Visit note: greenhouse rail spraying cart

The customer grows tomatoes and cucumbers under tall glass. Two people with hose reels spray them now. He wants a self-propelled cart that runs down each row, sprays both sides on the way back, and is then moved to the next row. One operator rides it or sends it off by radio. We expect to sell 25 a year.

**Site**
- It runs on 51 mm heating pipes at 550 mm centres, their tops 50 mm above the concrete path. Beside them the ground is lower. A flat bend joins each pair at the path, and the cart must pass over it.
- On the path, one person shifts the full cart sideways with 200 N at most. The concrete is uneven by up to 20 mm.
- Limits: 850 mm wide, 2.9 m long, 3 m high.

**Work**
- 200 litres of spray liquid and an 80 kg rider.
- At least 75 m/min on the pipes.
- At least 16 l/min at 10 bar; the spray circuit must be safe at 20 bar.
- The leaf wall is 1.5 m high. Its foot moves between 0.4 and 0.8 m above the path through the season.
- Eight hours a day away from mains, refuelled or recharged within minutes.
- Empty mass 400 kg at most, for the pipe supports.

**Safety and surroundings**
- It finds the row's ends by itself, and stops for people ahead and behind. If it touches someone on the way into a row, it pushes with no more than 200 N.
- Warm, wet air, and spray chemicals everywhere. Electrics 12 V, IP54.

**Money**
- Works cost below 14,000 euro each, with tooling spread over five years.

## Design

### What the brief means in newtons
The full cart weighs 335 kg empty, plus 200 kg of liquid and 80 kg of rider: 615 kg, or 6.0 kN. Rolling at 2% takes 121 N, and pulling away at 0.5 m/s² another 308 N, so travel needs about 430 N. A quarter of the weight is 1.5 kN per wheel; I use 2 kN for an uneven split.

### Petrol or battery
Pumping 40 l/min at 10 bar takes 0.67 kW, or 0.9 kW at the shaft. With travel that is about 1.1 kW, or 9 kWh a day. Lead-acid batteries at 35 Wh/kg would weigh 250 kg and break the mass limit. Lithium fits, but costs several times a small engine, and the price decides against it. I take a 270 cm³ petrol engine. Its price is exhaust under glass: the vents must be open while anyone is inside. Whether the buyer can keep them open, and how much air that takes, must be settled before release. A carbon monoxide sensor therefore stands on the hoop, between exhaust and rider. At 20 ppm, the limit for an eight-hour day, it sounds the alarm and stops the engine; whether it reads what he breathes is to be tested.

### Who stands where
The rider stands at the nose, the boom at the tail. The cart enters the row boom first and sprays coming back nose first, so the rider leaves the mist behind. Engine, tower and tank stand between them. The tank's middle, at y 1,678, puts 83% of the liquid on the far axle. Driving the near axle keeps its load nearly constant as the tank empties.

### One wheel for path and pipe
Each hub carries a 120 mm drum for the pipe, a 150 mm guide flange, and a 220 mm disc outside it. The disc reaches 50 mm lower than the drum, exactly the pipe's height, so the cart rolls from path to pipe without a step. Separate path wheels would need another lift.

The axles are 30 mm C45 in sealed flange bearings. On the path the wheel load acts about 154 mm outside the bearing: 2 kN gives 308 Nm, and 134 MPa at the sprocket's keyway. On the pipes it is 77 MPa.

### Travel by oil
An electric drive would draw 14 A just to roll at speed, and the engine's coil gives 10 A for everything. The lifts need oil anyway, so a 5 cm³ gear pump feeds both.

A 50 cm³ orbital motor turns the near axle 1:1 by chain. Its 50 Nm give 833 N on the drums and 455 N on the discs, against 430 N. Should rolling take 3%, the discs still give 0.45 m/s². At 225 rpm the drums run 85 m/min. Peak chain pull is 55 Nm / 40.6 mm = 1.35 kN, light work for a 12.7 mm chain that breaks at 17.8 kN.

At 3,000 rpm the engine gives 16 Nm. At 20 bar the spray pump takes 30 Nm through a 5:1 belt, so 6 Nm, and the oil pump 7 Nm. Engine and pumps share a folded subframe on four rubber mounts, and slots with jack screws tension the belts. Travel turns at most 0.8 kW into heat; cooler and tank shed 36 W/K, so the oil stays within 23 K of the air.

### Moving to the next row
A turntable under the middle would have to clear the pipe bend and carry everything on one point. Instead two rams, at y 365 and 1,997, each push down a carrier with two crosswise nylon wheels. The first 70 mm of stroke reach the floor, the last 30 mm lift the cart.

If one ram carried all 6.0 kN, its 50 mm bore would need 31 of the 80 bar. Each wheel would then take 3 kN, 180 mm out, bending the 40 x 30 beam at its bolt hole to 160 MPa. The wheels are rated at 350 kg. A guide rod keeps each carrier from swivelling.

### Frame
Twenty-five a year pays for no press tools. The frame is mostly 50 x 50 x 3 tube, sawn, drilled in jigs and welded, with laser-cut and folded sheet; all of it is powder-coated after welding. With the whole weight spread between the rams, the two lower rails alone see 79 MPa. The deck is punched aluminium with an embossed tread. Stainless covers screw to the tower.

### Tank and boom
A welded tank of 1.5 mm stainless would weigh nearly twice as much as polyethylene and need long seams. A blow mould can't be paid back over 125 tanks. Rotational moulding in cast shells can, and it allows the sump, ledge and sunk sides. The floor stands on two 30 x 30 x 2 bearers; half the liquid on each gives about 39 MPa over 570 mm.

One upright boom carries six nozzle pairs at 350 mm, 19 l/min at 10 bar. It is 25 x 25 x 2 stainless tube, because bosses sit square on flats and a square sleeve can't turn on its post. Round tube holds pressure better, but 20 bar bends these flat walls to only about 120 of the 210 MPa at which 304 yields. The sleeve slides 500 mm between stop screws, and two star knobs pinch it. A 100 N pull on the sleeve at its top setting, with the boom's own weight, gives about 90 MPa in the post.

### Stopping for people
I assume 0.65 m/s² on wet pipes. From 85 m/min that is 1.5 m of braking, plus reaction. Ultrasonic sensors with 2.5 m range look out at both ends. At the boom end they slow the cart to creep; at the nose they stop it in about 1.9 m.

Creep is cut off at 0.25 m/s. A sprung bow ahead of the boom trips its switches within 4 mm; 0.1 s of reaction and 48 mm of braking bring the total to 77 of its 100 mm. Its springs press with 28 N at rest and 58 N at 77 mm. A rigid bumper with a pressure strip would give hardly any stopping distance.

Inductive sensors ahead of each axle find the pipe's ends, and a sprung wheel measures distance. A two-channel safety controller cuts the valve feeds, and the counterbalance valve brakes.

### Hoses and leads
The near ram's hoses and the oil return run between frame and subframe. The boom's hose hangs in a loop that pays out as it rises. Sensor leads gather in distribution boxes inside the left angle and run over the belt guard, so the guard still comes off sideways. Leads enter the tower through a sealing membrane in its floor.

### Assembly and service
Weld and coat the frame; fit axles, motor, chain and measuring arm; then sensors, bow, valve block and cooler. Far ram, post and spray tank follow, then oil tank and wiring. The power unit is built on the bench and slides in under the hoop. It comes out the same way, once its hoses, leads and mount bolts, the shield, near ram, tail pipe and deck screws are off. Near ram, carriers, boom and covers come last. Cocks drain tank and boom.

### Check against the brief
The changes called for below, to the chain, to the parts ahead of the far wheels, to the bumpers and to the way out of the row, are not yet in the model that follows, and hold up its release.

- Pipes: drums and flanges fit 51 mm at 550 mm: 601 mm over the pipes, 610 mm between the flanges. Fixed parts between the pipes stay 70 mm above the path, and the chain 63 mm. With the near wheels in a 20 mm hollow it would strike the 50 mm bend: it needs 16-tooth sprockets, which lift it to 71 mm. With the far wheels in such a hollow, the lift wheels, guide rod, rail sensor and bow ahead of them sink 22 to 30 mm and would strike it too: they must be raised by up to 10 mm, and the far ram's stroke lengthened to match. The measuring arm and its pulse disc clear the bend by only a few millimetres: to be tested.
- Sideways push: about 105 N at 2% without the rider; to be tested. The 95 N left climb only 1.8%, so the buyer must say how steep the bumps are. Lift 30 mm against 20: met for the cart's wheels. The measuring wheel hangs lower: a drop of 11 mm would leave it only 19 mm clear, so its arm's stop cuts the drop to 8 mm, for 22 mm less the frame's sag. The lower rails alone would sag over 3 mm there, and miss the 20: what the upper frame adds has to be worked out, then measured with the tank full. On the path it then loses the floor in dips deeper than 8 mm, and the cart stops if its two speeds disagree for a second: to be tested. The wheels stand only 360 mm apart, so keep off cross slopes. On the level that is enough. Take the mass centre of the full cart, 5.2 kN without the rider, as high as the liquid's middle, 0.78 m when lifted: a 20 mm bump under one side shifts the weight 43 mm, and a 200 N push at 1.1 m another 42 mm. That is 85 of the 180 mm to the wheels. The empty cart weighs only 3.3 kN, so the same push shifts its weight 67 mm: 110 mm at most, as its mass centre lies lower.
- Width 743 of 850 mm over the guard bolts, length 2,562 of 2,900 mm, height 2,622 of 3,000 mm with the boom up: met.
- Liquid: laid out for 200 litres; to be confirmed by filling. Rider 80 kg: met, as he bends one 500 mm cross tube to 13 of 235 MPa, and his deck spans only 80 mm between tubes.
- Speed 85 m/min against 75 and spray 19 l/min against 16: met by calculation. Spray circuit at 20 bar: met by calculation for the boom; valves, hoses and joints to be tested.
- Leaf wall: nozzles span 275 to 2,025 mm at the lowest setting and 775 to 2,525 mm at the highest, for leaves at 400 to 1,900 and 800 to 2,300 mm: met.
- Eight hours: met with refuelling, as valves, fan and logic draw about 8 of the coil's 10 A.
- Empty mass: 335 of 400 kg by estimate: met.
- Row ends and people: to be tested, with the sensors' lobes and the braking on wet pipes.
- Push of 200 N: met by calculation on the front bar, at 58 N plus guide friction. On the swept flanks a square push turns only half its force into travel. Springs twice as strong would take at least 230 N there at 77 mm; these take 116 N plus twice the guides' friction, 156 N if that is 20 N, and more as the push also presses the rods sideways. Yet they must still push the bow out again with their 28 N at rest: both to be tested. High on the bumper's posts the guides bind more: to be tested. A full step on one end of the bumper could bend its rod. The rods, and the posts and outriggers that hold them, must be made strong enough for the rider's 80 kg there, or a bent one may jam the bow. Missed at the nose, and for 70 mm a side at the wheel guards: they have no bumper. The flanks must reach 70 mm further out each side and sweep back so little that they end ahead of the spray they now pass under, or a push near their ends may jam the guides: to be tested. The nose needs a sprung bow too, with 338 mm of length to spare, and must leave the row at creep. The boom is then still spraying the last 2.4 m, which would get seven times the dose: how to meter it there has to be worked out too.
- 12 V: met. IP54: to be tested. Radio: receiver fitted, range to be tested. Spray chemicals: to be tested; the zinc-plated axles and bolts are the first to watch.
- Cost: not costed; a parts and labour sum, with the mould spread over 125 carts, must first show it below 14,000 euro. Petrol power, stock tube, laser-cut sheet and the moulded tank serve it.

design.py (build123d, millimetres) builds the pieces and their assembly, and ends with product, the parts list, where each made piece names the folder of its shop programs. Its other words: bodies: what moves as one, the first standing still; joins: how the copies of a body hold; joints: a tree, each at 0 in the pose drawn; stops: copies that meet at the end of a range; couples: gears, screws, belts and cables; rolls: how it runs on the floor; springs: their two ends; cables: drawn only; order: each copy with the way it comes from, and how far; show: about six seconds of the product at work; along: threaded on before the wire is fixed; carries: the load of its use; yearly: how many are made in a year; spec: the ratings, loads, sizes and flows of such a product; drives: what moves each axis; tools: tool points with their payload. Part 1 of 6:

FILE: design.py
"""Greenhouse rail spraying cart: petrol engine, hydraulic travel and lifts, 200 litre tank, one upright boom.

x runs across the cart, y from the platform's nose to the boom, z up from the floor.
"""

from collections import namedtuple
from functools import cache
from math import acos, atan2, cos, degrees, dist, hypot, pi, radians, sin, sqrt, tan

from build123d import *
from build123d.topology import SkipClean


RIGHT, LEFT, BACK, FORE, UP, DOWN = (1, 0, 0), (-1, 0, 0), (0, 1, 0), (0, -1, 0), (0, 0, 1), (0, 0, -1)
SIDES = (1, -1)
ADD, CUT = Mode.ADD, Mode.SUBTRACT
Bore = namedtuple("Bore", "at way d depth pitch sink", defaults=(0, 0))  # a pitch makes it a thread; sink: a countersink's diameter
Tube = namedtuple("Tube", "w h wall r length start end", defaults=(0, 0))  # start, end: mitres
Ring = namedtuple("Ring", "d bore length edge pitch", defaults=(0.5, 0))

# Standard parts
PITCH = {3: 0.5, 4: 0.7, 5: 0.8, 6: 1, 8: 1.25, 10: 1.5, 12: 1.75, 16: 2}  # ISO 261 coarse
CLEAR = {3: 3.2, 4: 4.5, 5: 5.5, 6: 6.6, 8: 9, 10: 11, 12: 13.5, 16: 17.5}  # ISO 273
FLATS = {4: 7, 5: 8, 6: 10, 8: 13, 10: 16, 12: 18, 16: 24}
HEAD = {5: 3.5, 6: 4, 8: 5.3, 10: 6.4, 12: 7.5, 16: 10}
NUT = {4: (3.2, 5), 6: (5.2, 7), 8: (6.8, 9.2), 10: (8.4, 11.4), 12: (10.8, 14.4)}  # plain, with nylon insert
BUTTON = {4: (7.6, 2.2), 5: (9.5, 2.75), 6: (10.5, 3.3), 8: (14, 4.4)}
WASHER = {8: (8.4, 16, 1.6), 10: (10.5, 20, 2), 12: (13, 24, 2.5)}
WIDE_WASHER = (24, 8.4, 2)  # ISO 7093 M8
RIVET_NUT = {5: (7, 11), 8: (11, 15)}  # hole, length as set
SINK_D = 22.4  # ISO 10642 M10
G14, G12, G34 = (13.16, 1.337), (20.96, 1.814), (26.44, 1.814)  # ISO 228 pipe threads
KEY_W, KEY_H, KEY_SEAT, KEY_WAY = 8, 7, 4, 3.3  # DIN 6885 key, its depth in shaft and hub

# Frame
HALF, LENGTH = 300, 2120
TUBE, WALL, TUBE_R = 50, 3, 6
SHEET, SKIN, WELD_PLAY = 3, 1.5, 0.4
LOW_TOP, RAIL_TOP, HOOP_TOP = 240, 735, 885
LOW_UNDER, LOW_MID, RAIL_UNDER = LOW_TOP - TUBE, LOW_TOP - TUBE / 2, RAIL_TOP - TUBE
SIDE_X, INNER = HALF - TUBE / 2, HALF - TUBE
NOSE_CUT = 105
HOOP_Y, MID_POST_Y, FAR_POST_Y = 360, 1430, 2000
HOOP_FACE, HOOP_BACK = HOOP_Y - TUBE / 2, HOOP_Y + TUBE / 2
DECK_TUBE_Y, STEP_TUBE_Y = 260, 155
MOUNT_YS, MOTOR_TUBE_Y, REAR_TUBE_Y = (500, 1105), 810, LENGTH - TUBE / 2
UPPER_FROM, TANK_TUBE_Y, MAST_TUBE_Y = 1325, 1280, 2070
TANK_TUBE_H, RAIL_CAP = 30, 46
CRUSH_HOLE = 14  # a welded-in sleeve takes the squeeze of each bolt through a tube
CRUSH_SLEEVE = Ring(CRUSH_HOLE - 0.2, CLEAR[8], TUBE, 0.3)
SLIM, STUB_UNDER, STUB_LAP = 30, 664, 14
ANGLE_UNDER, ANGLE_TAPER, STARTER_NOTCH = 660, 42, (460, 672)
ANGLE_HOLE_ZS, SPARE_HOLE_YS, ANGLE_SCREW_Y, REGULATOR_BOLT_Y = (674, 714), (442, 494), 560, 1173
TAIL = LENGTH - FAR_POST_Y - TUBE / 2
GUSSET_H = 120
LEDGE_PLATE, TIE_BASE, TIE_BASE_AT = (50, 80), 28, (95, 218)
LOOP_Y, LOOP_L, LOOP_H, LOOP_T = 1364, 152, 65, 5
GUARD_OUT, GUARD_L, GUARD_UNDER, GUARD_BOLT_Z = 365, 250, 100, 117
STAY_Y, STAY_W, STAY_T, STAY_H, STAY_HOLES = 1300, 40, 6, 165, (95, 135)
RAIL_D, RAIL_WALL, RAIL_X, RAIL_Z, RAIL_BEND = 26.9, 2.6, 180, 1128, 70
GAS_STAY_AT, GAS_STAY_H, GAS_HOLE_Z, GAS_HOLE = (-135, 370), 200, 180, 12.5  # carbon monoxide sensor on the hoop, between exhaust and rider

# Deck and shield
DECK_INSET, DECK_END, DECK_SLOT, DECK_GAP = 8, 470, 82, 9
DECK_T, TREAD_CELL, TREAD_PITCH, BAR_L, BAR_W, BAR_H = 2.5, 46, 9.2, 36, 3.3, 1
NOSE_SCREW_X, SIDE_SCREW_YS = 140, (175, 430)
DECK_SCREWS = [(s * x, y) for s in SIDES for x, y in [(NOSE_SCREW_X, TUBE / 2), *((SIDE_X, y) for y in SIDE_SCREW_YS)]]
SHIELD_UNDER, SHIELD_TOP = 666, 872
SHIELD_SCREWS = [(-140, 852), (130, 852), (-272, 688), (260, 688)]
SHIELD_OUTLINE = [(-282, SHIELD_UNDER), (28, SHIELD_UNDER), (28, 832, 95), (158, 832, 25), (246, 714, 20), (246, SHIELD_UNDER), (270, SHIELD_UNDER),
                  (270, 756), (184, SHIELD_TOP), (-198, SHIELD_TOP), (-282, 752)]

# Saddle, oil tank and tower
SADDLE_FROM, SADDLE_TOP, SADDLE_HALF, SADDLE_FOOT = 750, 815, 246, 293
OIL_HALF, OIL_FROM, OIL_TO, OIL_TOP, OIL_BASE_T, OIL_LID_T, OIL_LIP = 205, 755, 910, 1080, 4, 8, 27
OIL_FLOOR = SADDLE_TOP + OIL_BASE_T
OIL_WALL_H = OIL_TOP - OIL_LID_T - OIL_FLOOR
OIL_BOLTS = [(s * 220, y) for s in SIDES for y in (778, 892)]
FILTER_AT, BREATHER_AT, BREATHER_SCREW_R = (-95, 830), (125, 830), 22.5
SUCTION_AT, DRAIN_AT, OIL_HOLE = (60, 860), (170, 860), 28
LEVEL_X, LEVEL_Z, LEVEL_SPAN = -115, 995, 76
GAUGE_PAD = (26, LEVEL_SPAN + 26, 10)
TOWER_FROM, TOWER_TO, TOWER_TOP, TOWER_HALF, TOWER_NECK = 915, 1264, 1436, 205, 86
FLARE_Z, SHOULDER_Z, NECK_Z, CONSOLE_Z, SEAM_Z = 872, 1130, 1272, 1284, 1254
CONSOLE_Y, CROWN_Y = TOWER_FROM + TOWER_TOP - CONSOLE_Z, 1153
COVER_UNDER, SPINE_HALF = 825, 95
GASKET_W, GASKET_T, GASKET_GAP = 30, 3, 2  # sponge strip under each cover, squeezed by a third
FLOOR_Z, LEAD_HOLE, LEAD_HOLE_D, LEAD_RING_R, LEAD_DS = 860, (-145, 1225), 56, 17, (6, 8, 5, 4, 8, 8, 9, 8)
AIR_INLET_AT, AIR_OUTLET_DOWN, AIR_THREAD, AIR_BORE = (150, 1225), 50, (40, 1.5), 30  # 7 cm2 low and high, where the battery needs 3 by EN 62485-2
FLOOR_SCREW_YS, FLOOR_SCREW_Z = (962, 1225), 838
TAB, TAB_T = 26, 5
DISPLAY_AT, START_AT, STOP_AT = (0, 82), (-45, 175), (42, 175)  # across and up the console
ISOLATOR_AT, SOCKET_AT, ISOLATOR_SPAN, SOCKET_SPAN = (-47, 1238), (48, 1238), 46, 47
BEACON_Y, BEACON_SPAN, BEACON_HOLE, ANTENNA_X = 1110, 38, 16, -66
PANEL_HOLE = 22.5  # IEC 60947-5-1
BATTERY, BATTERY_AT, STRAP_SPLAY, STRAP_FOOT, STRAP_T = (175, 207, 175), (-102, 1070), 12, 24, 2  # EN 50342 size LBN1
PAD, PAD_GAP = (26, 110, 4), 3.2  # rubber between strap and battery
BOX, BOX_AT, BOX_WALL, BOX_LID, BOX_FIXING = (150, 200, 65), (108, 1045), 3, 10, (80, 90)
BOARD, BOARD_HOLES, BOARD_SHIFT, BOARD_Z = (120, 140, 1.6), (110, 130), -12, 13
PLUG_PEGS = [(-46.2, 63.4), (-37.8, 63.4), (-17.8, 65.4), (-10.1, 65.4), (11.7, 65.4), (16.4, 65.4), (42, 65.4)]  # Molex Mini-Fit and Micro-Fit
GLAND_XS, GLAND_ZS, PLUG_YS = (-42, -14, 14, 42), (20, 50), (58, -64)
HUB_YS, HUB_Z, HUB_SOCKETS = (900, 1120, 700), 708, [17 * k - 59.5 for k in range(8)]  # distribution boxes for coils, sensors and safety sensors, inside the left angle
SAFETY_AT, RADIO_AT, FUSE_AT, VALVES_AT, UNIT_SPAN = (100, 1085), (0, 1195), (-60, 1110), (0, 790), 50  # on the back wall
SAFETY_UNIT, RADIO_UNIT, FUSE_UNIT, SPRAY_BLOCK_T = (148, 92, 38), (110, 56, 40), (100, 60, 35), 48

# Running gear
AXLE_YS, AXLE_Z = (605, 1895), 110
DISC_D, DISC_T, DISC_X = 220, 12, 335
DRUM_D, DRUM_WALL, DRUM_X, DRUM_L = 120, 5, 225, 80  # its turned tread runs on 51 mm heating pipes at 550 centres
FLANGE_D, FLANGE_T, WEB_T = 150, 8, 6
AXLE_D, SEAT_D, SHOULDER_X, AXLE_END = 30, 25, 262, 318
HUB, HUB_SPIGOT = Ring(62, SEAT_D, 79, 1), 55  # the disc stands on a shoulder
END_WASHER = Ring(36, CLEAR[10], 6, 1)
WHEEL_KEY_X, WHEEL_KEY_L, CHAIN_KEY_L = 290, 45, 22
HANGER_X, HANGER_T = 205, 12
UNDERSIDE = 70  # hangers, guide rods and raised wheels pass over the bend of the 51 mm pipes
BEARING_SPAN, BEARING_TILT, BEARING_EAR = 117, 20, 13  # UCFL206
BEARING_HOLE, BEARING_SLEEVE = 16, Ring(15.5, 12.1, BEARING_EAR - 1, 0.3)  # a sleeve on each bolt fills the stock hole, and keeps the axle square within 0.1 degrees
CHAIN_PITCH, TEETH, CHAIN_SPAN, CHAIN_X = 12.7, 20, 28 * 12.7, 92  # ISO 606 08B-1
PITCH_R = CHAIN_PITCH / 2 / sin(pi / TEETH)
MOTOR_Z, MOTOR_X, MOTOR_PLATE_T, CHAIN_TAKE_UP = 140, 40, 8, (-4, 16)
MOTOR_Y = AXLE_YS[0] + sqrt(CHAIN_SPAN**2 - (MOTOR_Z - AXLE_Z) ** 2)
MOTOR_SPAN, MOTOR_SPIGOT, MOTOR_FLANGE = 106.4, 82.55, 94  # SAE A flange
SPROCKET_HUB_X = CHAIN_X - 10
JACK_H, JACK_T, JACK_GAP, JACK_L = 12, 8, 22, 70  # a jack screw tensions the chain and each belt

# Lifts
RAM_YS, RAM_ZS, PLATE_T = (365, 1997), (LOW_TOP, LOW_UNDER + 10), 10
RAM_D, RAM_H, RAM_FLANGE, RAM_FLANGE_T, RAM_BOLTS, RAM_PORTS = 70, 250, 144, 15, 80, (75, 225)
RAM_BORE, ROD_D, ROD_OUT, STROKE, GLAND_D = 50, 30, 22, 100, 55
NEAR_PLATE_HALF, FAR_PLATE_FROM = 130, 1890
BEAM, BEAM_TOP = (230, 40, 30), RAM_ZS[1] - ROD_OUT
TRANSFER_WHEEL, WHEEL_BUSH = Ring(100, 20.2, 38, 3), Ring(20, 10.2, BEAM[1])  # on two ball bearings
CHEEK_T, TRANSFER_X, TRANSFER_Z = 6, 180, UNDERSIDE + TRANSFER_WHEEL.d / 2
SLEEVE = Ring(15.9, 10.5, BEAM[1])
BUSH, BUSH_SEAT = Ring(20.05, 16, BEAM[2]), 20
SPACER = Ring(40, CLEAR[16], RAM_ZS[0] - RAM_ZS[1], 1)
GUIDE_X, GUIDE_D = 95, 22
GUIDE_BUSH, GUIDE_SEAT = Ring(26.06, 22.5, BEAM[2] + 10), 26  # it stands above the beam, and keeps 18 on the rod at full stroke
GUIDE_LENGTHS = [z - PLATE_T - UNDERSIDE for z in RAM_ZS]
LIFT_SENSOR_XS, LIFT_TAB_Y, LIFT_TAB_DROP = (-65, -85), 415, 67
RAIL_SENSOR_YS, PIPE_TOP = (150, 2115), AXLE_Z - DRUM_D / 2  # one ahead of each axle
SENSOR_GAP, RAIL_SENSOR_GAP = 2, 18  # about half of each sensor's range
SENSOR_D, SENSOR_L, SENSOR_NUT_T, SENSOR_DROP, SENSOR_OUT = 30, 70, 5, 90, 27  # rail and range sensors on their brackets
RANGE_X, NOSE_BRACKET_Y, NOSE_BRACKET_FOOT, NOSE_SENSOR_DROP = 70, 58, 44, 36  # two range sensors side by side at each end
NOSE_TILT = 10  # the nose pair looks up, so that floor and pipe bend lie outside its lobe of 8 degrees

# Measuring wheel
COUNTER = Ring(105, 22, 72, 3)
COUNTER_Y, COUNTER_X, GROOVE_W, GROOVE_DEPTH = 885, 240, 16, 6
COUNTER_Z = COUNTER.d / 2
BALL_D, BALL_W, BALL_RING = 28, 8, 17.1  # ISO 15 6001
PIVOT_Y, PIVOT_Z, PIVOT_X, LUG_T, ARM_X, ARM_T, ARM_LIFT = MOUNT_YS[1], 140, 195, 8, 226, 8, 14
ARM_DROP = 2  # the measuring wheel follows a dip in the floor, and hangs 22 clear of it when the cart is lifted
ARM_RISE = 8  # the arm's end stands above the wheel's bolt, and passes over the bend of the pipes
PIVOT_BOSS = Ring(34, BUSH_SEAT, SLEEVE.length - 1)
DISTANCE_RING, BEARING_TUBE = Ring(16, 12.3, 6, 0.3), Ring(16, 12.3, COUNTER.length - 2 * BALL_W, 0.3)
PULSE_D, PULSE_T, PULSE_R, PULSE_SCREW_R = 88, 2, 38, 23
PULSE_TEETH, PULSE_TOOTH, PULSE_ROOT = 6, 14, 52  # gaps of twice the M12 sensor, IEC 60947-5-2
SPRING_AT, SPRING_SEAT_Z, SEAT_T, SHELF_T, SHELF_SCREW_AT = (206, 1020), 118, 6, 6, (211, 912)
SPRING_D, SPRING_WIRE, SPRING_COILS, SPRING_FREE = 22, 2.2, 9, 82
SPRING_L = LOW_UNDER - SPRING_SEAT_Z

# Power unit
BED_LEFT, BED_RIGHT, BED_FROM, BED_TO, BED_TOP, BED_T, BED_FLANGE, BED_LIP = -170, 115, 455, 1260, 375, 4, 48, 46
MOUNT_D, MOUNT_H, MOUNT_XS = 40, 50, (BED_LEFT - 28, BED_RIGHT + 28)
BED_FOOT = LOW_TOP + MOUNT_H
CRANK_Y, CRANK_H, CYLINDER_X, CYLINDER_TILT = 645, 133, -80, 20
CRANK_Z = BED_TOP + CRANK_H
ENGINE_FEET = [(x, s * 100) for x in (-100, -10) for s in SIDES]
PUMP_Y, PUMP_H, PUMP_FOOT, PUMP_FEET = 1054, 130, 78, [(x, s * 60) for x in (-60, 70) for s in SIDES]
GEAR_PUMP_Y, GEAR_PUMP_H, GEAR_PUMP_X, BRACKET_T, BRACKET_HALF = 861, 95, -154, 6, 42
GEAR_PUMP_HOLES = [(a * 26.2, b * 36) for a in SIDES for b in SIDES]  # group 1 flange
BRACKET_FEET = [(-115, s * 25) for s in SIDES]
BELT_TAKE_UP = (-20, 25)  # each pump slides in to take its belt, and out to tension it, ISO 155
HOSE_HOLE, HOSE_HOLE_D = (75, GEAR_PUMP_Y), 40
SIDE_BOLT_AT = (837, 350)
EXHAUST_AT, TAIL_PIPE, TAIL_PIPE_RUNS, TAIL_PIPE_R, TAIL_PIPE_DIP = (-172, 495, 690), (22, 1), (44, 70), 50, 60
SMALL_PULLEY, BIG_PULLEY, GROOVE_PITCH, GROOVE_EDGE = 63, 315, 12, 8  # ISO 4183 SPZ
ENGINE_GROOVES = [-184 - k * GROOVE_PITCH for k in range(3)]  # the middle one stays empty, so that the pumps' pulleys pass each other
OIL_BELT_X, SPRAY_BELT_X = ENGINE_GROOVES[::2]
BELT_GUARD_X, BELT_GUARD_W, BELT_GUARD_T, GUARD_LUG_T, GUARD_LUG_Z = -232, 58, 2, 6, BED_TOP - 10
BELT_GUARD = [(438, GUARD_LUG_Z), (475, GUARD_LUG_Z), (475, 600), (960, 685), (1243, 685), (1243, GUARD_LUG_Z), (1280, GUARD_LUG_Z)]
GUARD_SCREWS = [(BELT_GUARD_X + 24, y) for y in (454, 1264)]
GUARD_FLOOR = [(BELT_GUARD[-3][0], BED_TOP), (1228, BED_TOP), (1180, 330), (934, 330), (884, BED_TOP), (BELT_GUARD[1][0], BED_TOP)]
GUARD_BACK_X, GUARD_BACK_YS, GUARD_BACK_Z, GUARD_GAP = BED_LEFT - BELT_GUARD_T, (520, 840, 1150), 350, 3
GUARD_TAB_AT = (GUARD_BACK_X - TAB / 2, 1180, BELT_GUARD[3][1])

# Valve block and oil cooler, on the left rail under the spray tank
MANIFOLD_AT, MANIFOLD_FEET = (-135, 1480, 222), [(s * 50, s * 35) for s in SIDES]
VALVE_SHELF, VALVE_SHELF_T = (195, 140, 24), 4
COOLER_Y, COOLER_SPAN = 1850, 184

# Spray tank and boom
TANK_Y, TANK_CORE, TANK_WALL = 1678, (330, 565), 7
TANK_PROFILE = [(0, -275), (80, -275, 70), (80, 0, 8), (110, 0, 11), (110, 190, 380), (36, 365, 45), (0, 365)]  # out from the core, up from the ledge
PANEL_PROFILE, PANEL_HALF = [(150, 20), (130, 20), (104, 46, 10), (104, 189, 300), (77, 252, 10), (76, 320), (150, 320)], 185  # the sunk panel in each side
NECK_PROFILE = [(0, 340), (160, 340), (160, 365), (135, 365, 8), (135, 406, 12), (0, 406)]
TANK_PAD_AT, TANK_PAD_PROFILE = (70, 214), [(0, 340), (66, 340), (66, 365), (50, 365, 8), (46, 390, 10), (0, 390)]
SUMP_PROFILE = [(0, -300), (55, -300, 12), (68, -275, 10), (92, -275), (92, -250), (0, -250)]
NECK_Y, NECK_OPENING, LID_D, LID_H = 22, 220, 290, 34
LID_THREAD, RING_SCREW_R, RING_FLOOR = Bore((0, 0, 0), UP, 270, 22, 5), 119, 6
TANK_FRONT = -TANK_CORE[1] / 2 - TANK_PROFILE[1][0]
TANK_PORTS = [((0, 0, SUMP_PROFILE[0][1]), DOWN), ((-25, TANK_FRONT, -180), FORE), ((*TANK_PAD_AT, TANK_PAD_PROFILE[-1][1]), UP)]  # outlet in the sump, agitator and return
PORT_D, PORT_THREAD = 25, (24, 2)
TANK_UNDER = RAIL_TOP + TANK_PROFILE[0][1]
CRADLE_Z, BEARER_X, BEARER_FROM, BEARER_END = TANK_UNDER - SLIM / 2, 125, MID_POST_Y + SLIM / 2, FAR_POST_Y + SLIM / 2  # the tank stands on two bearers
STRAINER_X, STRAINER_Z = 185, LOW_TOP + sum(STAY_HOLES) / 2
REGULATOR_AT = (222, 1224)
MAST, MAST_WALL, MAST_R, MAST_TOP, MAST_PLATE_T = 25, 2, 4, 1680, 4
MAST_Y, MAST_UNDER = MAST_TUBE_Y + TUBE / 2 + MAST_PLATE_T + MAST / 2, LOW_TOP + MAST_PLATE_T
MAST_SCREW_X = 32
MAST_PLATE, MAST_FOOT_Y = (92, 46), REAR_TUBE_Y + 11
SLIDER, SLIDER_Z, SLIDER_L, KNOB_ZS, BOOM_TRAVEL = 30, 1262, 160, (25, 135), (-260, 240)
KNOB_BOSS, NOZZLE_BOSS = Ring(16, 8, 10, 0.5, PITCH[8]), Ring(20, G14[0], 12, 0.5, G14[1])
OIL_BOSS = Ring(40, G34[0], 22, 1, G34[1])
BOOM_Y, BOOM_UNDER, BOOM_TOP, BOOM_FOOT_T = 2410, 420, 2380, 6
NOZZLE_ZS, FEED_Z = [535 + 350 * k for k in range(6)], 1415
ARM_Z, ARM_SLOPE, TIE_SPOTS, HOSE_X = 1290, 40, (45, 165), -26
ARM_RUN = (BOOM_Y - MAST / 2 - MAST_Y - SLIDER / 2) / cos(radians(ARM_SLOPE))

# Bumper: a sprung bow as wide as the frame leads the boom, and is still ahead of it when pushed right in
BOW_Y, BOW_UNDER, BOW_TOP, BOW_STROKE = 2545, 75, 530, 100
BOW_HALF, BOW_SWEEP, BOW_FLANK_L = 145, 60, 290  # the flanks sweep back under the spray
BOW_X, BOW_ROD_Z, BOW_ROD_D = 125, 135, 16  # the guides lie under the lowest fan at every boom height
BOW_PLATE_UNDER, BOW_PLATE_T, RANGE_Z = 300, 2, 490
BOW_BACK, BOW_MID = BOW_Y - MAST / 2, BOW_UNDER + MAST / 2
OUTRIGGER_FROM, OUTRIGGER_END, OUTRIGGER_Z = 2040, BOW_BACK - BOW_STROKE - SHEET, LOW_UNDER - SLIM / 2  # its cap ends the stroke
SWITCH_LUG_Y, SWITCH_LUG_T, BOW_BUSH_SEAT, BOW_BUSH_FLANGE, SWITCH_IN = 2150, 8, 18, 1, 36  # the flange sets the switches' gap
WIPER_LUG_Y, WIPER_LUG_T, WIPER_SEAT, WIPER_T = 2414, 12, 22, 4
BOW_TAIL_Y, BOW_SPRING_Y, BOW_YOKE_T = SWITCH_LUG_Y - BOW_BUSH_FLANGE, SWITCH_LUG_Y + SWITCH_LUG_T, 5
BOW_SPRING_D, BOW_SPRING_WIRE, BOW_SPRING_COILS, BOW_SPRING_FREE, BOW_SPRING_L = 22, 1.5, 26, 245, 175  # 28 to 67 N together
COLLAR = Ring(28, BOW_ROD_D, 12)  # DIN 705


# ---------------------------------------------------------------- features that many pieces share
def tapped(at, way, d, depth):
    return Bore(at, way, d, depth, PITCH[d])


def square(a, b=None):
    """The four corners of an a by b pattern."""
    return [(u * a / 2, v * (b or a) / 2) for u in SIDES for v in SIDES]


def polar(r, angle):
    return r * cos(radians(angle)), r * sin(radians(angle))


def facing(at, way, x=None):
    return Location(Plane(at, x_dir=x, z_dir=way))


def block(x0, x1, y0, y1, z0, z1, r=0, mode=ADD):
    """A box between those faces, its upright edges rounded."""
    with BuildSketch(Plane.XY.offset(z0)) as plan, Locations(((x0 + x1) / 2, (y0 + y1) / 2)):
        RectangleRounded(x1 - x0, y1 - y0, r) if r else Rectangle(x1 - x0, y1 - y0)
    extrude(plan.sketch, z1 - z0, mode=mode)


def peg(at, way, d, length, mode=ADD):
    with Locations(facing(at, way)):
        Cylinder(d / 2, length, align=(Align.CENTER, Align.CENTER, Align.MIN), mode=mode)


def hexagon(at, way, flats, length):
    with BuildSketch(Plane(at, z_dir=way)) as section:
        RegularPolygon(flats / 2, 6, major_radius=False)
    extrude(section.sketch, length)


def bores(holes):
    for hole in holes:
        peg(hole.at, hole.way, hole.d, hole.depth, CUT)
        if hole.sink:
            with Locations(facing(hole.at, hole.way)):
                Cone(hole.sink / 2, 0, hole.sink / 2, align=(Align.CENTER, Align.CENTER, Align.MIN), mode=CUT)


def blind_bores(holes):
    """Each ends in the point of a 118 degree drill."""
    bores(holes)
    for hole in holes:
        with Locations(facing(Vector(hole.at) + Vector(hole.way) * hole.depth, hole.way)):
            Cone(hole.d / 2, 0, 0.3 * hole.d, align=(Align.CENTER, Align.CENTER, Align.MIN), mode=CUT)


def outline(points, plane=Plane.XY):
    """A sketch through (u, v) corners; a third number rounds that corner."""
    turn = sum(p[0] * q[1] - p[1] * q[0] for p, q in zip(points, [*points[1:], points[0]]))
    with BuildSketch(plane) as shape:
        Polygon(*[p[:2] for p in (points if turn > 0 else points[::-1])], align=None)
        for u, v, r in (p for p in points if len(p) > 2):
            fillet(shape.vertices().sort_by_distance((u, v, 0))[0], r)
    return shape.sketch


def turned(points, axis=Axis.Z, mode=ADD):
    """Revolves (radius, along) corners about Z or X."""
    plane = Plane.XZ if axis.direction.Z else Plane((0, 0, 0), x_dir=UP, z_dir=BACK)
    revolve(outline(points, plane), axis, mode=mode)


def beside(points, t):
    """The same line, t to its left, with the radii that keep it parallel."""
    angles = [atan2(q[1] - p[1], q[0] - p[0]) for p, q in zip(points, points[1:])]
    moved = []
    for p, a, b in zip(points, [angles[0], *angles], [*angles, angles[-1]]):
        turn = (b - a + pi) % (2 * pi) - pi
        u, v = polar(t / cos(turn / 2), degrees(a + turn / 2) + 90)
        moved.append((p[0] + u, p[1] + v, *(r - t * (1 if turn > 0 else -1) for r in p[2:])))
    return moved


def folded(points, t, plane, r=None):
    """The section of a bent sheet that lies to the left of the line, with inside radius r."""
    left = [(q[0] - p[0]) * (s[1] - q[1]) > (q[1] - p[1]) * (s[0] - q[0]) for p, q, s in zip(points, points[1:], points[2:])]
    face = [points[0], *((*p, (r or t) + t * outer) for p, outer in zip(points[1:], left)), points[-1]]
    return outline(face + beside(face, t)[::-1], plane)


def slot(at, length, width, angle, depth, plane=Plane.XY):
    with BuildSketch(plane) as shape, Locations(at):
        SlotOverall(length, width, rotation=angle)
    extrude(shape.sketch, depth, mode=CUT)


def take_up(at, width, travel, angle, depth, plane=Plane.XY):
    """A slot for what stands at that spot, and moves back and on by travel."""
    slot(tuple(map(sum, zip(at, polar(sum(travel) / 2, angle)))), width + travel[1] - travel[0], width, angle, depth, plane)


def sawn(tube, holes=()):
    """Hollow section along x from 0, mitred about z."""
    with BuildPart() as piece:
        with BuildSketch(Plane.YZ.offset(-tube.w)):
            RectangleRounded(tube.w, tube.h, tube.r)
            RectangleRounded(tube.w - 2 * tube.wall, tube.h - 2 * tube.wall, tube.r - tube.wall, mode=CUT)
        extrude(amount=tube.length + 2 * tube.w)
        split(bisect_by=Plane((0, 0, 0), z_dir=polar(1, -tube.start)), keep=Keep.TOP)
        split(bisect_by=Plane((tube.length, 0, 0), z_dir=polar(1, -tube.end)), keep=Keep.BOTTOM)
        bores(holes)
    return piece.part


def ring_profile(ring):
    r, b, e, h = ring.d / 2, ring.bore / 2, ring.edge, ring.length
    lead = 0 if ring.pitch else min(e, 0.5)
    inside = [(b + lead, h), (b, h - lead), (b, lead), (b + lead, 0)] if lead else [(b, h), (b, 0)]
    return [(r - e, 0), (r, e), (r, h - e), (r - e, h), *inside]


def turned_ring(ring):
    with BuildPart() as piece:
        turned(ring_profile(ring))
    return piece.part


def plate(points, t, holes=()):
    with BuildPart() as piece:
        extrude(outline(points), t)
        bores(holes)
    return piece.part


def rectangle(u0, u1, v0, v1, *r):
    return [(u0, v0, *r), (u1, v0, *r), (u1, v1, *r), (u0, v1, *r)]


def centred(a, b, *r):
    return rectangle(-a / 2, a / 2, -b / 2, b / 2, *r)


def mirrored(half):
    """A closed outline from its right half."""
    return half + [(-p[0], *p[1:]) for p in half[::-1]]


def annulus(d, bore, t):
    with BuildPart() as piece:
        with BuildSketch():
            Circle(d / 2)
            Circle(bore / 2, mode=CUT)
        extrude(amount=t)
    return piece.part


# ---------------------------------------------------------------- welded frame
def frame_tube(length, start=0, end=0):
    return Tube(TUBE, TUBE, WALL, TUBE_R, length, start, end)


def through(x, way, d, size=TUBE, across=0):
    """A hole through both walls of a tube."""
    return Bore(tuple(Vector(x, across, 0) - Vector(way) * size / 2), way, d, size)


def nut_hole(x, across, way, d, size=TUBE, wall=WALL):
    """A hole in one wall for a rivet nut."""
    return Bore(tuple(Vector(x, across, 0) - Vector(way) * size / 2), way, RIVET_NUT[d][0], wall)


def vent(x, size=TUBE, wall=WALL):
    """Lets the air out of a closed tube while it is welded and stoved."""
    return Bore((x, 0, -size / 2), UP, 6, wall)


def slim_tube(length):
    return Tube(SLIM, SLIM, 2, 4, length)


NOSE_MITRE = 22.5
NOSE_A = (HALF - NOSE_CUT - TUBE / 2 * tan(radians(NOSE_MITRE)), TUBE / 2)
NOSE_B = (SIDE_X, NOSE_CUT + TUBE / 2 * tan(radians(NOSE_MITRE)))
HOOP_LEAN = degrees(atan2(NOSE_CUT, HOOP_TOP - RAIL_TOP))
KNEE_MITRE, CROWN_MITRE = HOOP_LEAN / 2, 45 - HOOP_LEAN / 2
KNEE = (SIDE_X, RAIL_TOP - TUBE / 2 * tan(radians(KNEE_MITRE)))
CROWN = (HALF - NOSE_CUT - TUBE / 2 * tan(radians(CROWN_MITRE)), HOOP_TOP - TUBE / 2)
RAIL_SCREWS = [nut_hole(y - NOSE_B[1], 0, DOWN, 5) for y in SIDE_SCREW_YS]

NOSE_BAR = frame_tube(2 * NOSE_A[0], NOSE_MITRE, -NOSE_MITRE), [nut_hole(NOSE_A[0] + s * NOSE_SCREW_X, 0, DOWN, 5) for s in SIDES]
NOSE_CORNER = frame_tube(dist(NOSE_A, NOSE_B), NOSE_MITRE, -NOSE_MITRE), []
RIGHT_RAIL = frame_tube(LENGTH - NOSE_B[1], NOSE_MITRE), RAIL_SCREWS
LEFT_RAIL = frame_tube(LENGTH - NOSE_B[1], -NOSE_MITRE), RAIL_SCREWS + [nut_hole(COOLER_Y + s * COOLER_SPAN / 2 - NOSE_B[1], 0, DOWN, 8) for s in SIDES]
CROSS_TUBE = frame_tube(2 * INNER), [vent(TUBE)]
MOUNT_TUBE = frame_tube(2 * INNER), [vent(INNER), *(through(INNER + x, DOWN, CRUSH_HOLE) for x in MOUNT_XS)]
REAR_TUBE = frame_tube(2 * INNER), [nut_hole(INNER + s * MAST_SCREW_X, MAST_FOOT_Y - REAR_TUBE_Y, DOWN, 8) for s in SIDES]
MAST_TUBE = frame_tube(2 * INNER), [nut_hole(INNER + s * MAST_SCREW_X, 0, FORE, 8) for s in SIDES]
TANK_TUBE = Tube(TUBE, TANK_TUBE_H, WALL, TUBE_R, 2 * SADDLE_FOOT), []
POST = frame_tube(RAIL_UNDER - LOW_TOP), [vent(20)]
HOOP_POST = frame_tube(KNEE[1] - LOW_TOP, 0, -KNEE_MITRE), [nut_hole(SHIELD_SCREWS[3][1] - LOW_TOP, SIDE_X - SHIELD_SCREWS[3][0], DOWN, 5)]
HOOP_STUB = frame_tube(KNEE[1] - STUB_UNDER, 0, -KNEE_MITRE), [nut_hole(SHIELD_SCREWS[2][1] - STUB_UNDER, SIDE_X + SHIELD_SCREWS[2][0], UP, 5)]
HOOP_SLOPE = frame_tube(dist(KNEE, CROWN), KNEE_MITRE, -CROWN_MITRE), []
HOOP_BAR = frame_tube(2 * CROWN[0], CROWN_MITRE, -CROWN_MITRE), [nut_hole(CROWN[0] - x, CROWN[1] - z, DOWN, 5) for x, z in SHIELD_SCREWS[:2]]
SLIM_POST = slim_tube(STUB_UNDER + STUB_LAP - LOW_TOP), []
UPPER_RAIL = frame_tube(LENGTH - UPPER_FROM), [vent(TUBE)]
TAIL_BLOCK = frame_tube(TAIL), [vent(TAIL / 2)]
CRADLE_TUBE, BEARER, CRADLE_STUB, OUTRIGGER = ((slim_tube(length), [vent(TUBE, SLIM, 2)])
                                               for length in (2 * INNER, BEARER_END - BEARER_FROM, INNER - BEARER_X - SLIM / 2, OUTRIGGER_END - OUTRIGGER_FROM))


def make_nose_bar():
    return sawn(*NOSE_BAR)


def make_nose_corner():
    return sawn(*NOSE_CORNER)


def make_right_rail():
    return sawn(*RIGHT_RAIL)


def make_left_rail():
    return sawn(*LEFT_RAIL)


def make_cross_tube():
    return sawn(*CROSS_TUBE)


def make_mount_tube():
    return sawn(*MOUNT_TUBE)


def make_rear_tube():
    return sawn(*REAR_TUBE)


def make_mast_tube():
    return sawn(*MAST_TUBE)


def make_tank_tube():
    return sawn(*TANK_TUBE)


def make_post():
    return sawn(*POST)


def make_hoop_post():
    return sawn(*HOOP_POST)


def make_hoop_stub():
    return sawn(*HOOP_STUB)


def make_hoop_slope():
    return sawn(*HOOP_SLOPE)


def make_hoop_bar():
    return sawn(*HOOP_BAR)


def make_slim_post():
    return sawn(*SLIM_POST)


def make_upper_rail():
    return sawn(*UPPER_RAIL)


def make_tail_block():
    return sawn(*TAIL_BLOCK)


def make_cradle_tube():
    return sawn(*CRADLE_TUBE)


def make_tank_bearer():
    return sawn(*BEARER)


def make_cradle_stub():
    return sawn(*CRADLE_STUB)


def make_outrigger():
    """Carries one of the bumper's guides."""
    return sawn(*OUTRIGGER)


def make_bearer_cap():
    return plate(centred(SLIM - 2, SLIM - 2, SHEET), SHEET)


def make_tail_cap():
    """Closes a rail and the block that lies on it."""
    return plate(rectangle(-TUBE / 2 + 1, TUBE / 2 - 1, -TUBE + 1, TUBE - 1, TUBE_R - 1), SHEET)


def make_rail_cap():
    """Closes the front end of an upper rail inside the angle."""
    return plate(centred(RAIL_CAP, RAIL_CAP, SHEET), SHEET)


def make_ledge_plate():
    """Fills the corner between tank tube and upper rail, under the tank's ledge."""
    w, l = LEDGE_PLATE
    return plate([(0, 0), (0, l), (-5, l), (-w, l - w + 5), (-w, 0)], SHEET)


def make_crush_sleeve():
    return turned_ring(CRUSH_SLEEVE)


def make_gusset():
    with BuildPart() as piece:
        extrude(outline([(0, 0), (TAIL, 0), (TAIL, 8), (8, GUSSET_H), (0, GUSSET_H)]), SHEET)
        extrude(outline([(12, 14, 3), (36, 14, 3), (12, 46, 3)]), SHEET, mode=CUT)
    return piece.part


HUB_SCREW_YS = [y + s * UNIT_SPAN / 2 for y in HUB_YS for s in SIDES]


def side_angle():
    """The upper rail of the engine bay: the top of its outer face lies on the y axis."""
    length, drop = UPPER_FROM - HOOP_BACK, ANGLE_UNDER - RAIL_TOP
    with BuildPart() as piece:
        extrude(folded([(0, drop), (0, 0), (-TUBE, 0)], SHEET, Plane.XZ), -length)
        extrude(outline([(length - ANGLE_TAPER, drop), (length, drop), (length, -TUBE)], Plane.YZ), -SHEET, mode=CUT)
    return piece.part


def make_right_angle():
    with BuildPart() as piece:
        add(side_angle())
        block(-TUBE, 0, *(y - HOOP_BACK for y in STARTER_NOTCH), -2 * SHEET - 1, 0, mode=CUT)  # lets the starter cord out
        bores(Bore((0, y - HOOP_BACK, z - RAIL_TOP), LEFT, CLEAR[8], SHEET) for y in (ANGLE_SCREW_Y, REGULATOR_BOLT_Y) for z in ANGLE_HOLE_ZS)
        bores(Bore((0, y - HOOP_BACK, ANGLE_HOLE_ZS[1] - RAIL_TOP), LEFT, CLEAR[4], SHEET) for y in SPARE_HOLE_YS)
    return piece.part


def make_left_angle():
    with BuildPart() as piece:
        add(mirror(side_angle(), Plane.YZ, mode=Mode.PRIVATE))
        bores(Bore((0, y - HOOP_BACK, HUB_Z - RAIL_TOP), RIGHT, CLEAR[5], SHEET) for y in HUB_SCREW_YS)
    return piece.part


def make_fork_loop():
    with BuildPart() as piece:
        extrude(folded([(-LOOP_L / 2, 0), (-LOOP_L / 2, -LOOP_H), (LOOP_L / 2, -LOOP_H), (LOOP_L / 2, 0)], LOOP_T, Plane.YZ, r=6), TUBE / 2 - TUBE_R, both=True)
    return piece.part


def make_wheel_guard():
    """Stands round a far wheel; the origin lies on the rail's outer face, under the axle on the floor."""
    out, tuck = GUARD_OUT - HALF, TUBE - TUBE_R
    with BuildPart() as piece:
        extrude(folded([(-tuck, -GUARD_L / 2), (out, -GUARD_L / 2), (out, GUARD_L / 2), (-tuck, GUARD_L / 2)], SHEET, Plane.XY.offset(GUARD_UNDER)), LOW_TOP - GUARD_UNDER)
        extrude(outline(rectangle(-tuck, 0, LOW_UNDER, LOW_TOP), Plane.XZ), GUARD_L, both=True, mode=CUT)
        extrude(outline([(-tuck, GUARD_UNDER), (15, GUARD_UNDER), (15, 135, 8), (-tuck + 15, 135), (-tuck, 150)], Plane.XZ), GUARD_L, both=True, mode=CUT)
        peg((out, 0, GUARD_BOLT_Z), LEFT, CLEAR[10], SHEET, CUT)
    return piece.part


def make_strainer_stay():
    return plate(rectangle(-STAY_W / 2, STAY_W / 2, 0, STAY_H), STAY_T, [Bore((0, z, 0), UP, CLEAR[8], STAY_T) for z in STAY_HOLES])


def make_gas_stay():
    """Stands on the hoop bar and holds the carbon monoxide sensor."""
    return plate(mirrored([(STAY_W / 2, 0), (STAY_W / 2, GAS_STAY_H, 15)]), STAY_T, [Bore((0, GAS_HOLE_Z, 0), UP, GAS_HOLE, STAY_T)])


HANDRAIL_RISE, HANDRAIL_RUN = RAIL_Z - HOOP_TOP, TOWER_FROM - HOOP_Y


def make_handrail():
    with BuildPart() as piece:
        with BuildLine() as path:
            FilletPolyline((0, 0, 0), (0, 0, HANDRAIL_RISE), (0, HANDRAIL_RUN, HANDRAIL_RISE), radius=RAIL_BEND)
        with BuildSketch():
            Circle(RAIL_D / 2)
            Circle(RAIL_D / 2 - RAIL_WALL, mode=CUT)
        sweep(path=path.wire())
    return piece.part


# ---------------------------------------------------------------- deck and shield
DECK_HALF = HALF - DECK_INSET
DECK_CUT = NOSE_CUT + DECK_INSET * tan(radians(NOSE_MITRE))
DECK_NOTCHES = [(INNER - DECK_GAP, DECK_HALF, HOOP_FACE - 4, HOOP_BACK + 4), (-DECK_HALF, -HALF + WALL + SLIM + 5, HOOP_FACE - 1, HOOP_FACE + WALL + SLIM + 4)]
DECK_OUTLINE = mirrored([(HALF - DECK_CUT, DECK_INSET), (DECK_HALF, DECK_CUT), (DECK_HALF, DECK_END)])
TREAD_ROWS = range(-5, 13)


def on_deck(x, y, rim):
    inside = abs(x) < DECK_HALF - rim and DECK_INSET + rim < y < DECK_END - rim and y - abs(x) > DECK_CUT - DECK_HALF + rim * sqrt(2)
    notched = any(x0 - rim < x < x1 + rim and y0 - rim < y < y1 + rim for x0, x1, y0, y1 in DECK_NOTCHES)
    return inside and not notched and hypot(x, min(y - RAM_YS[0], 0)) > DECK_SLOT + rim and all(dist((x, y), at) > rim + 4 for at in DECK_SCREWS)


def tread_bars():
    """(x, y, angle) of each bar: groups of five, each across its neighbours, at 45 degrees to the cart."""
    bars = []
    for i in TREAD_ROWS:
        for j in TREAD_ROWS:
            angle = 45 if (i + j) % 2 else 135
            for k in range(-2, 3):
                x, y = map(sum, zip(polar(i * TREAD_CELL, 45), polar(j * TREAD_CELL, 135), polar(k * TREAD_PITCH, angle + 90)))
                if all(on_deck(x + u, y + v, 9) for u, v in (polar(n * BAR_L / 6, angle) for n in range(-3, 4))):
                    bars.append((x, y, angle))
    return bars


def make_deck():
    with BuildPart() as bar:
        with BuildSketch():
            Rectangle(BAR_L + 2 * BAR_H, BAR_W + 2 * BAR_H)
        extrude(amount=BAR_H, taper=45)
    with BuildPart() as blank:
        extrude(outline(DECK_OUTLINE), DECK_T)
        for notch in DECK_NOTCHES:
            block(*notch, 0, DECK_T, mode=CUT)
        slot((0, DECK_END), 2 * (DECK_END - RAM_YS[0] + DECK_SLOT), 2 * DECK_SLOT, 90, DECK_T)
        bores(Bore((x, y, 0), UP, CLEAR[6], DECK_T) for x, y in DECK_SCREWS)
    with BuildPart() as lanes:
        with Locations([Rot(0, 0, 45) * Pos(i * TREAD_CELL, 0, 0) for i in TREAD_ROWS[::2]]):
            Box(TREAD_CELL, 4 * HALF, 2 * DECK_T)
        add(blank.part, mode=Mode.INTERSECT)
    with SkipClean(), BuildPart() as piece:
        add(blank.part)
        add(lanes.part, clean=False)  # each row of the pattern keeps a face of its own
        for z, mode in ((DECK_T, ADD), (0, CUT)):
            with Locations([Pos(x, y, z) * Rot(0, 0, angle) for x, y, angle in tread_bars()]):
                add(bar.part, mode=mode, clean=False)
    return piece.part


def make_shield():
    return plate([(*p, 3)[:3] for p in SHIELD_OUTLINE], SKIN, [Bore((x, z, 0), UP, CLEAR[6], SKIN) for x, z in SHIELD_SCREWS])


# ---------------------------------------------------------------- saddle and tower: heights count from the floor, y from each piece's front
SADDLE_SLOPE = atan2(SADDLE_TOP - RAIL_TOP, SADDLE_FOOT - SADDLE_HALF)
CONSOLE = Plane((0, TOWER_FROM, CONSOLE_Z), x_dir=RIGHT, z_dir=(0, -1, 1))
BACK_SLOPE = degrees(atan2(TOWER_TOP - CONSOLE_Z, TOWER_TO - CROWN_Y))
AIR_OUTLET = Plane(Vector(0, CROWN_Y, TOWER_TOP) + Vector(0, *polar(AIR_OUTLET_DOWN, -BACK_SLOPE)), x_dir=RIGHT, z_dir=(0, *polar(1, 90 - BACK_SLOPE)))
AIR_HOLE = AIR_THREAD[0] + 0.5
ISOLATOR_SCREWS = [polar(s * ISOLATOR_SPAN / 2, 0) for s in SIDES]
ISOLATOR_T, SOCKET_T = 6, 5
PANEL_SCREWS = [*((ISOLATOR_AT[0] + u, ISOLATOR_AT[1] + v, ISOLATOR_T) for u, v in ISOLATOR_SCREWS), *((SOCKET_AT[0] + u, SOCKET_AT[1] + v, SOCKET_T) for u, v in square(SOCKET_SPAN))]
TOWER_DEPTH = TOWER_TO - TOWER_FROM
NECK_SLOPE = atan2(NECK_Z - SHOULDER_Z, TOWER_HALF - TOWER_NECK)
SEAM_HALF = TOWER_NECK + (NECK_Z - SEAM_Z) / tan(NECK_SLOPE)
BACK_UNITS, VALVE_NUTS = ([(x + s * UNIT_SPAN / 2, z) for x, z in units for s in SIDES] for units in ((SAFETY_AT, RADIO_AT, FUSE_AT), (VALVES_AT,)))
STRAP_YS = [s * (BATTERY[1] / 2 + STRAP_SPLAY + STRAP_FOOT - 10) for s in SIDES]
TAB_THREADS = [tapped((0, 0, 0), DOWN, 5, TAB_T)]


def make_saddle():
    foot = RAIL_TOP + SHEET * cos(SADDLE_SLOPE)
    with BuildPart() as piece:
        extrude(folded(mirrored([(SADDLE_FOOT, foot), (SADDLE_HALF, SADDLE_TOP)]), SHEET, Plane.XZ), SADDLE_FROM - TOWER_FROM)
        bores(Bore((x, y - SADDLE_FROM, SADDLE_TOP), DOWN, CLEAR[8], SHEET) for x, y in OIL_BOLTS)
        bores(Bore((x, y - SADDLE_FROM, SADDLE_TOP), DOWN, OIL_BOSS.d + 16, SHEET) for x, y in (SUCTION_AT, DRAIN_AT))
    return piece.part


def make_tower_shell():
    """Front wall, console, top and back slope in one piece."""
    line = [(TOWER_DEPTH, SEAM_Z), (TOWER_DEPTH, CONSOLE_Z), (CROWN_Y - TOWER_FROM, TOWER_TOP), (CONSOLE_Y - TOWER_FROM, TOWER_TOP), (0, CONSOLE_Z), (0, RAIL_TOP)]
    face = mirrored([(SADDLE_FOOT + 1, RAIL_TOP), (SADDLE_FOOT + 1, RAIL_TOP + 4), (TOWER_HALF, FLARE_Z), (TOWER_HALF, SHOULDER_Z, 4), (TOWER_NECK, NECK_Z), (TOWER_NECK, TOWER_TOP + 1)])
    with BuildPart() as piece:
        extrude(folded(line, SHEET, Plane.YZ), HALF, both=True)
        extrude(outline(face, Plane.XZ), 2 * TOWER_DEPTH, both=True, mode=Mode.INTERSECT)
        extrude(outline(mirrored([(INNER - 5, RAIL_TOP), (INNER - 40, SADDLE_TOP - 20, 15)]), Plane.XZ), -SHEET, mode=CUT)  # hose way
        for at, d in ((DISPLAY_AT, 53), (START_AT, PANEL_HOLE), (STOP_AT, PANEL_HOLE)):
            peg(CONSOLE.from_local_coords(at) - Vector(0, TOWER_FROM, 0), -CONSOLE.z_dir, d, SHEET, CUT)
        peg(AIR_OUTLET.origin - Vector(0, TOWER_FROM, 0), -AIR_OUTLET.z_dir, AIR_HOLE, SHEET, CUT)
        bores([Bore((ISOLATOR_AT[0], 0, ISOLATOR_AT[1]), BACK, 32, SHEET), Bore((SOCKET_AT[0], 0, SOCKET_AT[1]), BACK, 42, SHEET)])
        bores(Bore((x, BEACON_Y - TOWER_FROM, TOWER_TOP), DOWN, d, SHEET) for x, d in ((0, BEACON_HOLE), (ANTENNA_X, 12.5)))
        bores(Bore((x, 0, z), BACK, CLEAR[4], SHEET) for x, z, _ in PANEL_SCREWS)
        bores(Bore((u, BEACON_Y - TOWER_FROM + v, TOWER_TOP), DOWN, CLEAR[4], SHEET) for u, v in square(BEACON_SPAN))
    return piece.part


def make_tower_back():
    half = [(SPINE_HALF, RAIL_TOP - SHEET), (SPINE_HALF, COVER_UNDER, 15), (TOWER_HALF, COVER_UNDER), (TOWER_HALF, SHOULDER_Z, 4), (SEAM_HALF, SEAM_Z)]
    return plate(mirrored(half), SHEET, [Bore((x, z, 0), UP, d, SHEET) for spots, d in ((BACK_UNITS, CLEAR[5]), (VALVE_NUTS, RIVET_NUT[5][0])) for x, z in spots])

def make_tower_floor():
    with BuildPart() as piece:
        extrude(folded(mirrored([(TOWER_HALF, COVER_UNDER), (TOWER_HALF, FLOOR_Z)]), SHEET, Plane.XZ.offset(-SHEET)), 2 * SHEET - TOWER_DEPTH)
        bores(Bore((BOX_AT[0] + u, BOX_AT[1] + v - TOWER_FROM, FLOOR_Z), DOWN, CLEAR[5], SHEET) for u, v in square(*BOX_FIXING))
        bores(Bore((x, y - TOWER_FROM, FLOOR_Z), DOWN, d, SHEET) for (x, y), d in ((LEAD_HOLE, LEAD_HOLE_D), (AIR_INLET_AT, AIR_HOLE)))
        bores(Bore((s * TOWER_HALF, y - TOWER_FROM, FLOOR_SCREW_Z), (-s, 0, 0), CLEAR[6], SHEET) for s in SIDES for y in FLOOR_SCREW_YS)
        bores(Bore((BATTERY_AT[0], BATTERY_AT[1] + y - TOWER_FROM, FLOOR_Z), DOWN, CLEAR[6], SHEET) for y in STRAP_YS)
    return piece.part


def make_cover_tab():
    with BuildPart() as piece:
        block(-TAB / 2, TAB / 2, -TAB / 2, TAB / 2, -TAB_T, 0)
        bores(TAB_THREADS)
    return piece.part


def tab_seats(side):
    """Where the cover tabs lie flush with the tower's edge: three round the console, two on the shoulder."""
    seats, inset = [], SHEET + TAB / 2
    corners = [(TOWER_TO, CONSOLE_Z), (CROWN_Y, TOWER_TOP), (CONSOLE_Y, TOWER_TOP), (TOWER_FROM, CONSOLE_Z)]
    for (a, b), share in zip(zip(corners, corners[1:]), (0.16, 0.45, 0.85)):
        (y0, z0), (y1, z1) = beside([a, b], inset)
        seats.append(facing((side * TOWER_NECK, y0 + (y1 - y0) * share, z0 + (z1 - z0) * share), (side, 0, 0), (0, y1 - y0, z1 - z0)))
    for y in (TOWER_FROM + inset, TOWER_TO - inset):
        seats.append(facing((side * (TOWER_HALF + TOWER_NECK) / 2, y, (SHOULDER_Z + NECK_Z) / 2), (side * sin(NECK_SLOPE), 0, cos(NECK_SLOPE)), BACK))
    return seats


def floor_seats(side, inset=0):
    return [facing((side * (TOWER_HALF - inset), y, FLOOR_SCREW_Z), (side, 0, 0)) for y in FLOOR_SCREW_YS]


def cover_seats(side):
    return tab_seats(side) + floor_seats(side)


TOWER_EDGE = [(TOWER_NECK, TOWER_TOP), (TOWER_NECK, NECK_Z), (TOWER_HALF, SHOULDER_Z), (TOWER_HALF, COVER_UNDER)]


def cover_face(notch=0):
    """A cover from the side: it laps every wall's edge, and is notched where the front wall flares."""
    foot = [(0, FLARE_Z), (notch, FLARE_Z)] if notch else []
    return outline([*foot, (notch, COVER_UNDER), (TOWER_DEPTH, COVER_UNDER), (TOWER_DEPTH, CONSOLE_Z), (CROWN_Y - TOWER_FROM, TOWER_TOP), (CONSOLE_Y - TOWER_FROM, TOWER_TOP), (0, CONSOLE_Z)], Plane.YZ)


def cover_holes():
    for seat in cover_seats(1):
        with Locations(Pos(0, -TOWER_FROM, 0) * seat):
            Cylinder(CLEAR[6] / 2, 4 * GASKET_T, mode=CUT)


def make_right_cover():
    with BuildPart() as piece:
        extrude(folded(beside(TOWER_EDGE, GASKET_GAP), SKIN, Plane.XZ, r=2), -TOWER_DEPTH)
        extrude(cover_face(SHEET + 1), HALF, mode=Mode.INTERSECT)
        cover_holes()
    return piece.part


def make_right_gasket():
    """Stuck round the cover's rim; the walls' edges, the tabs and the floor's flange press into it."""
    outside, inside = offset(cover_face(SHEET - 0.5), -0.5, kind=Kind.INTERSECTION), offset(cover_face(), -GASKET_W, kind=Kind.INTERSECTION)
    with BuildPart() as piece:
        extrude(outline(beside(TOWER_EDGE, GASKET_GAP) + beside(TOWER_EDGE, GASKET_GAP - GASKET_T)[::-1], Plane.XZ), -TOWER_DEPTH)
        extrude(outside, HALF, both=True, mode=Mode.INTERSECT)
        extrude(inside, HALF, both=True, mode=CUT)
        cover_holes()
    return piece.part


def make_left_gasket():
    gasket = make_right_gasket()
    with BuildPart() as piece:
        add(mirror(gasket, Plane.YZ, mode=Mode.PRIVATE))
    return piece.part


def make_left_cover():
    with BuildPart() as piece:
        add(mirror(make_right_cover(), Plane.YZ, mode=Mode.PRIVATE))
    return piece.part


def make_battery_strap():
    """Over the battery from foot to foot, with an ear down each side."""
    side, end, top, t = BATTERY[0] / 2 + 0.3, BATTERY[1] / 2, BATTERY[2] + PAD_GAP, STRAP_T
    with BuildPart() as piece:
        extrude(folded(mirrored([(-end - STRAP_SPLAY - STRAP_FOOT, 0), (-end - STRAP_SPLAY, 0), (-end - 0.1, top)]), t, Plane.YZ), 15, both=True)
        extrude(folded(mirrored([(-side, BATTERY[2] - 20), (-side, top)]), t, Plane.XZ), 15, both=True)
        bores(Bore((0, y, 0), UP, CLEAR[6], t) for y in STRAP_YS)
    return piece.part


def make_controller_board():
    holes = [Bore((x, y, 0), UP, d, BOARD[2]) for d, spots in ((CLEAR[3], square(*BOARD_HOLES)), (3, PLUG_PEGS)) for x, y in spots]
    return plate(centred(*BOARD[:2]), BOARD[2], holes)


# ---------------------------------------------------------------- oil tank
OIL_DEPTH = OIL_TO - OIL_FROM
FILTER_EARS = [polar(s * 64, 135) for s in SIDES]
FILTER_BOWL = 76
BREATHER_SCREWS = [polar(BREATHER_SCREW_R, 120 * k) for k in range(3)]
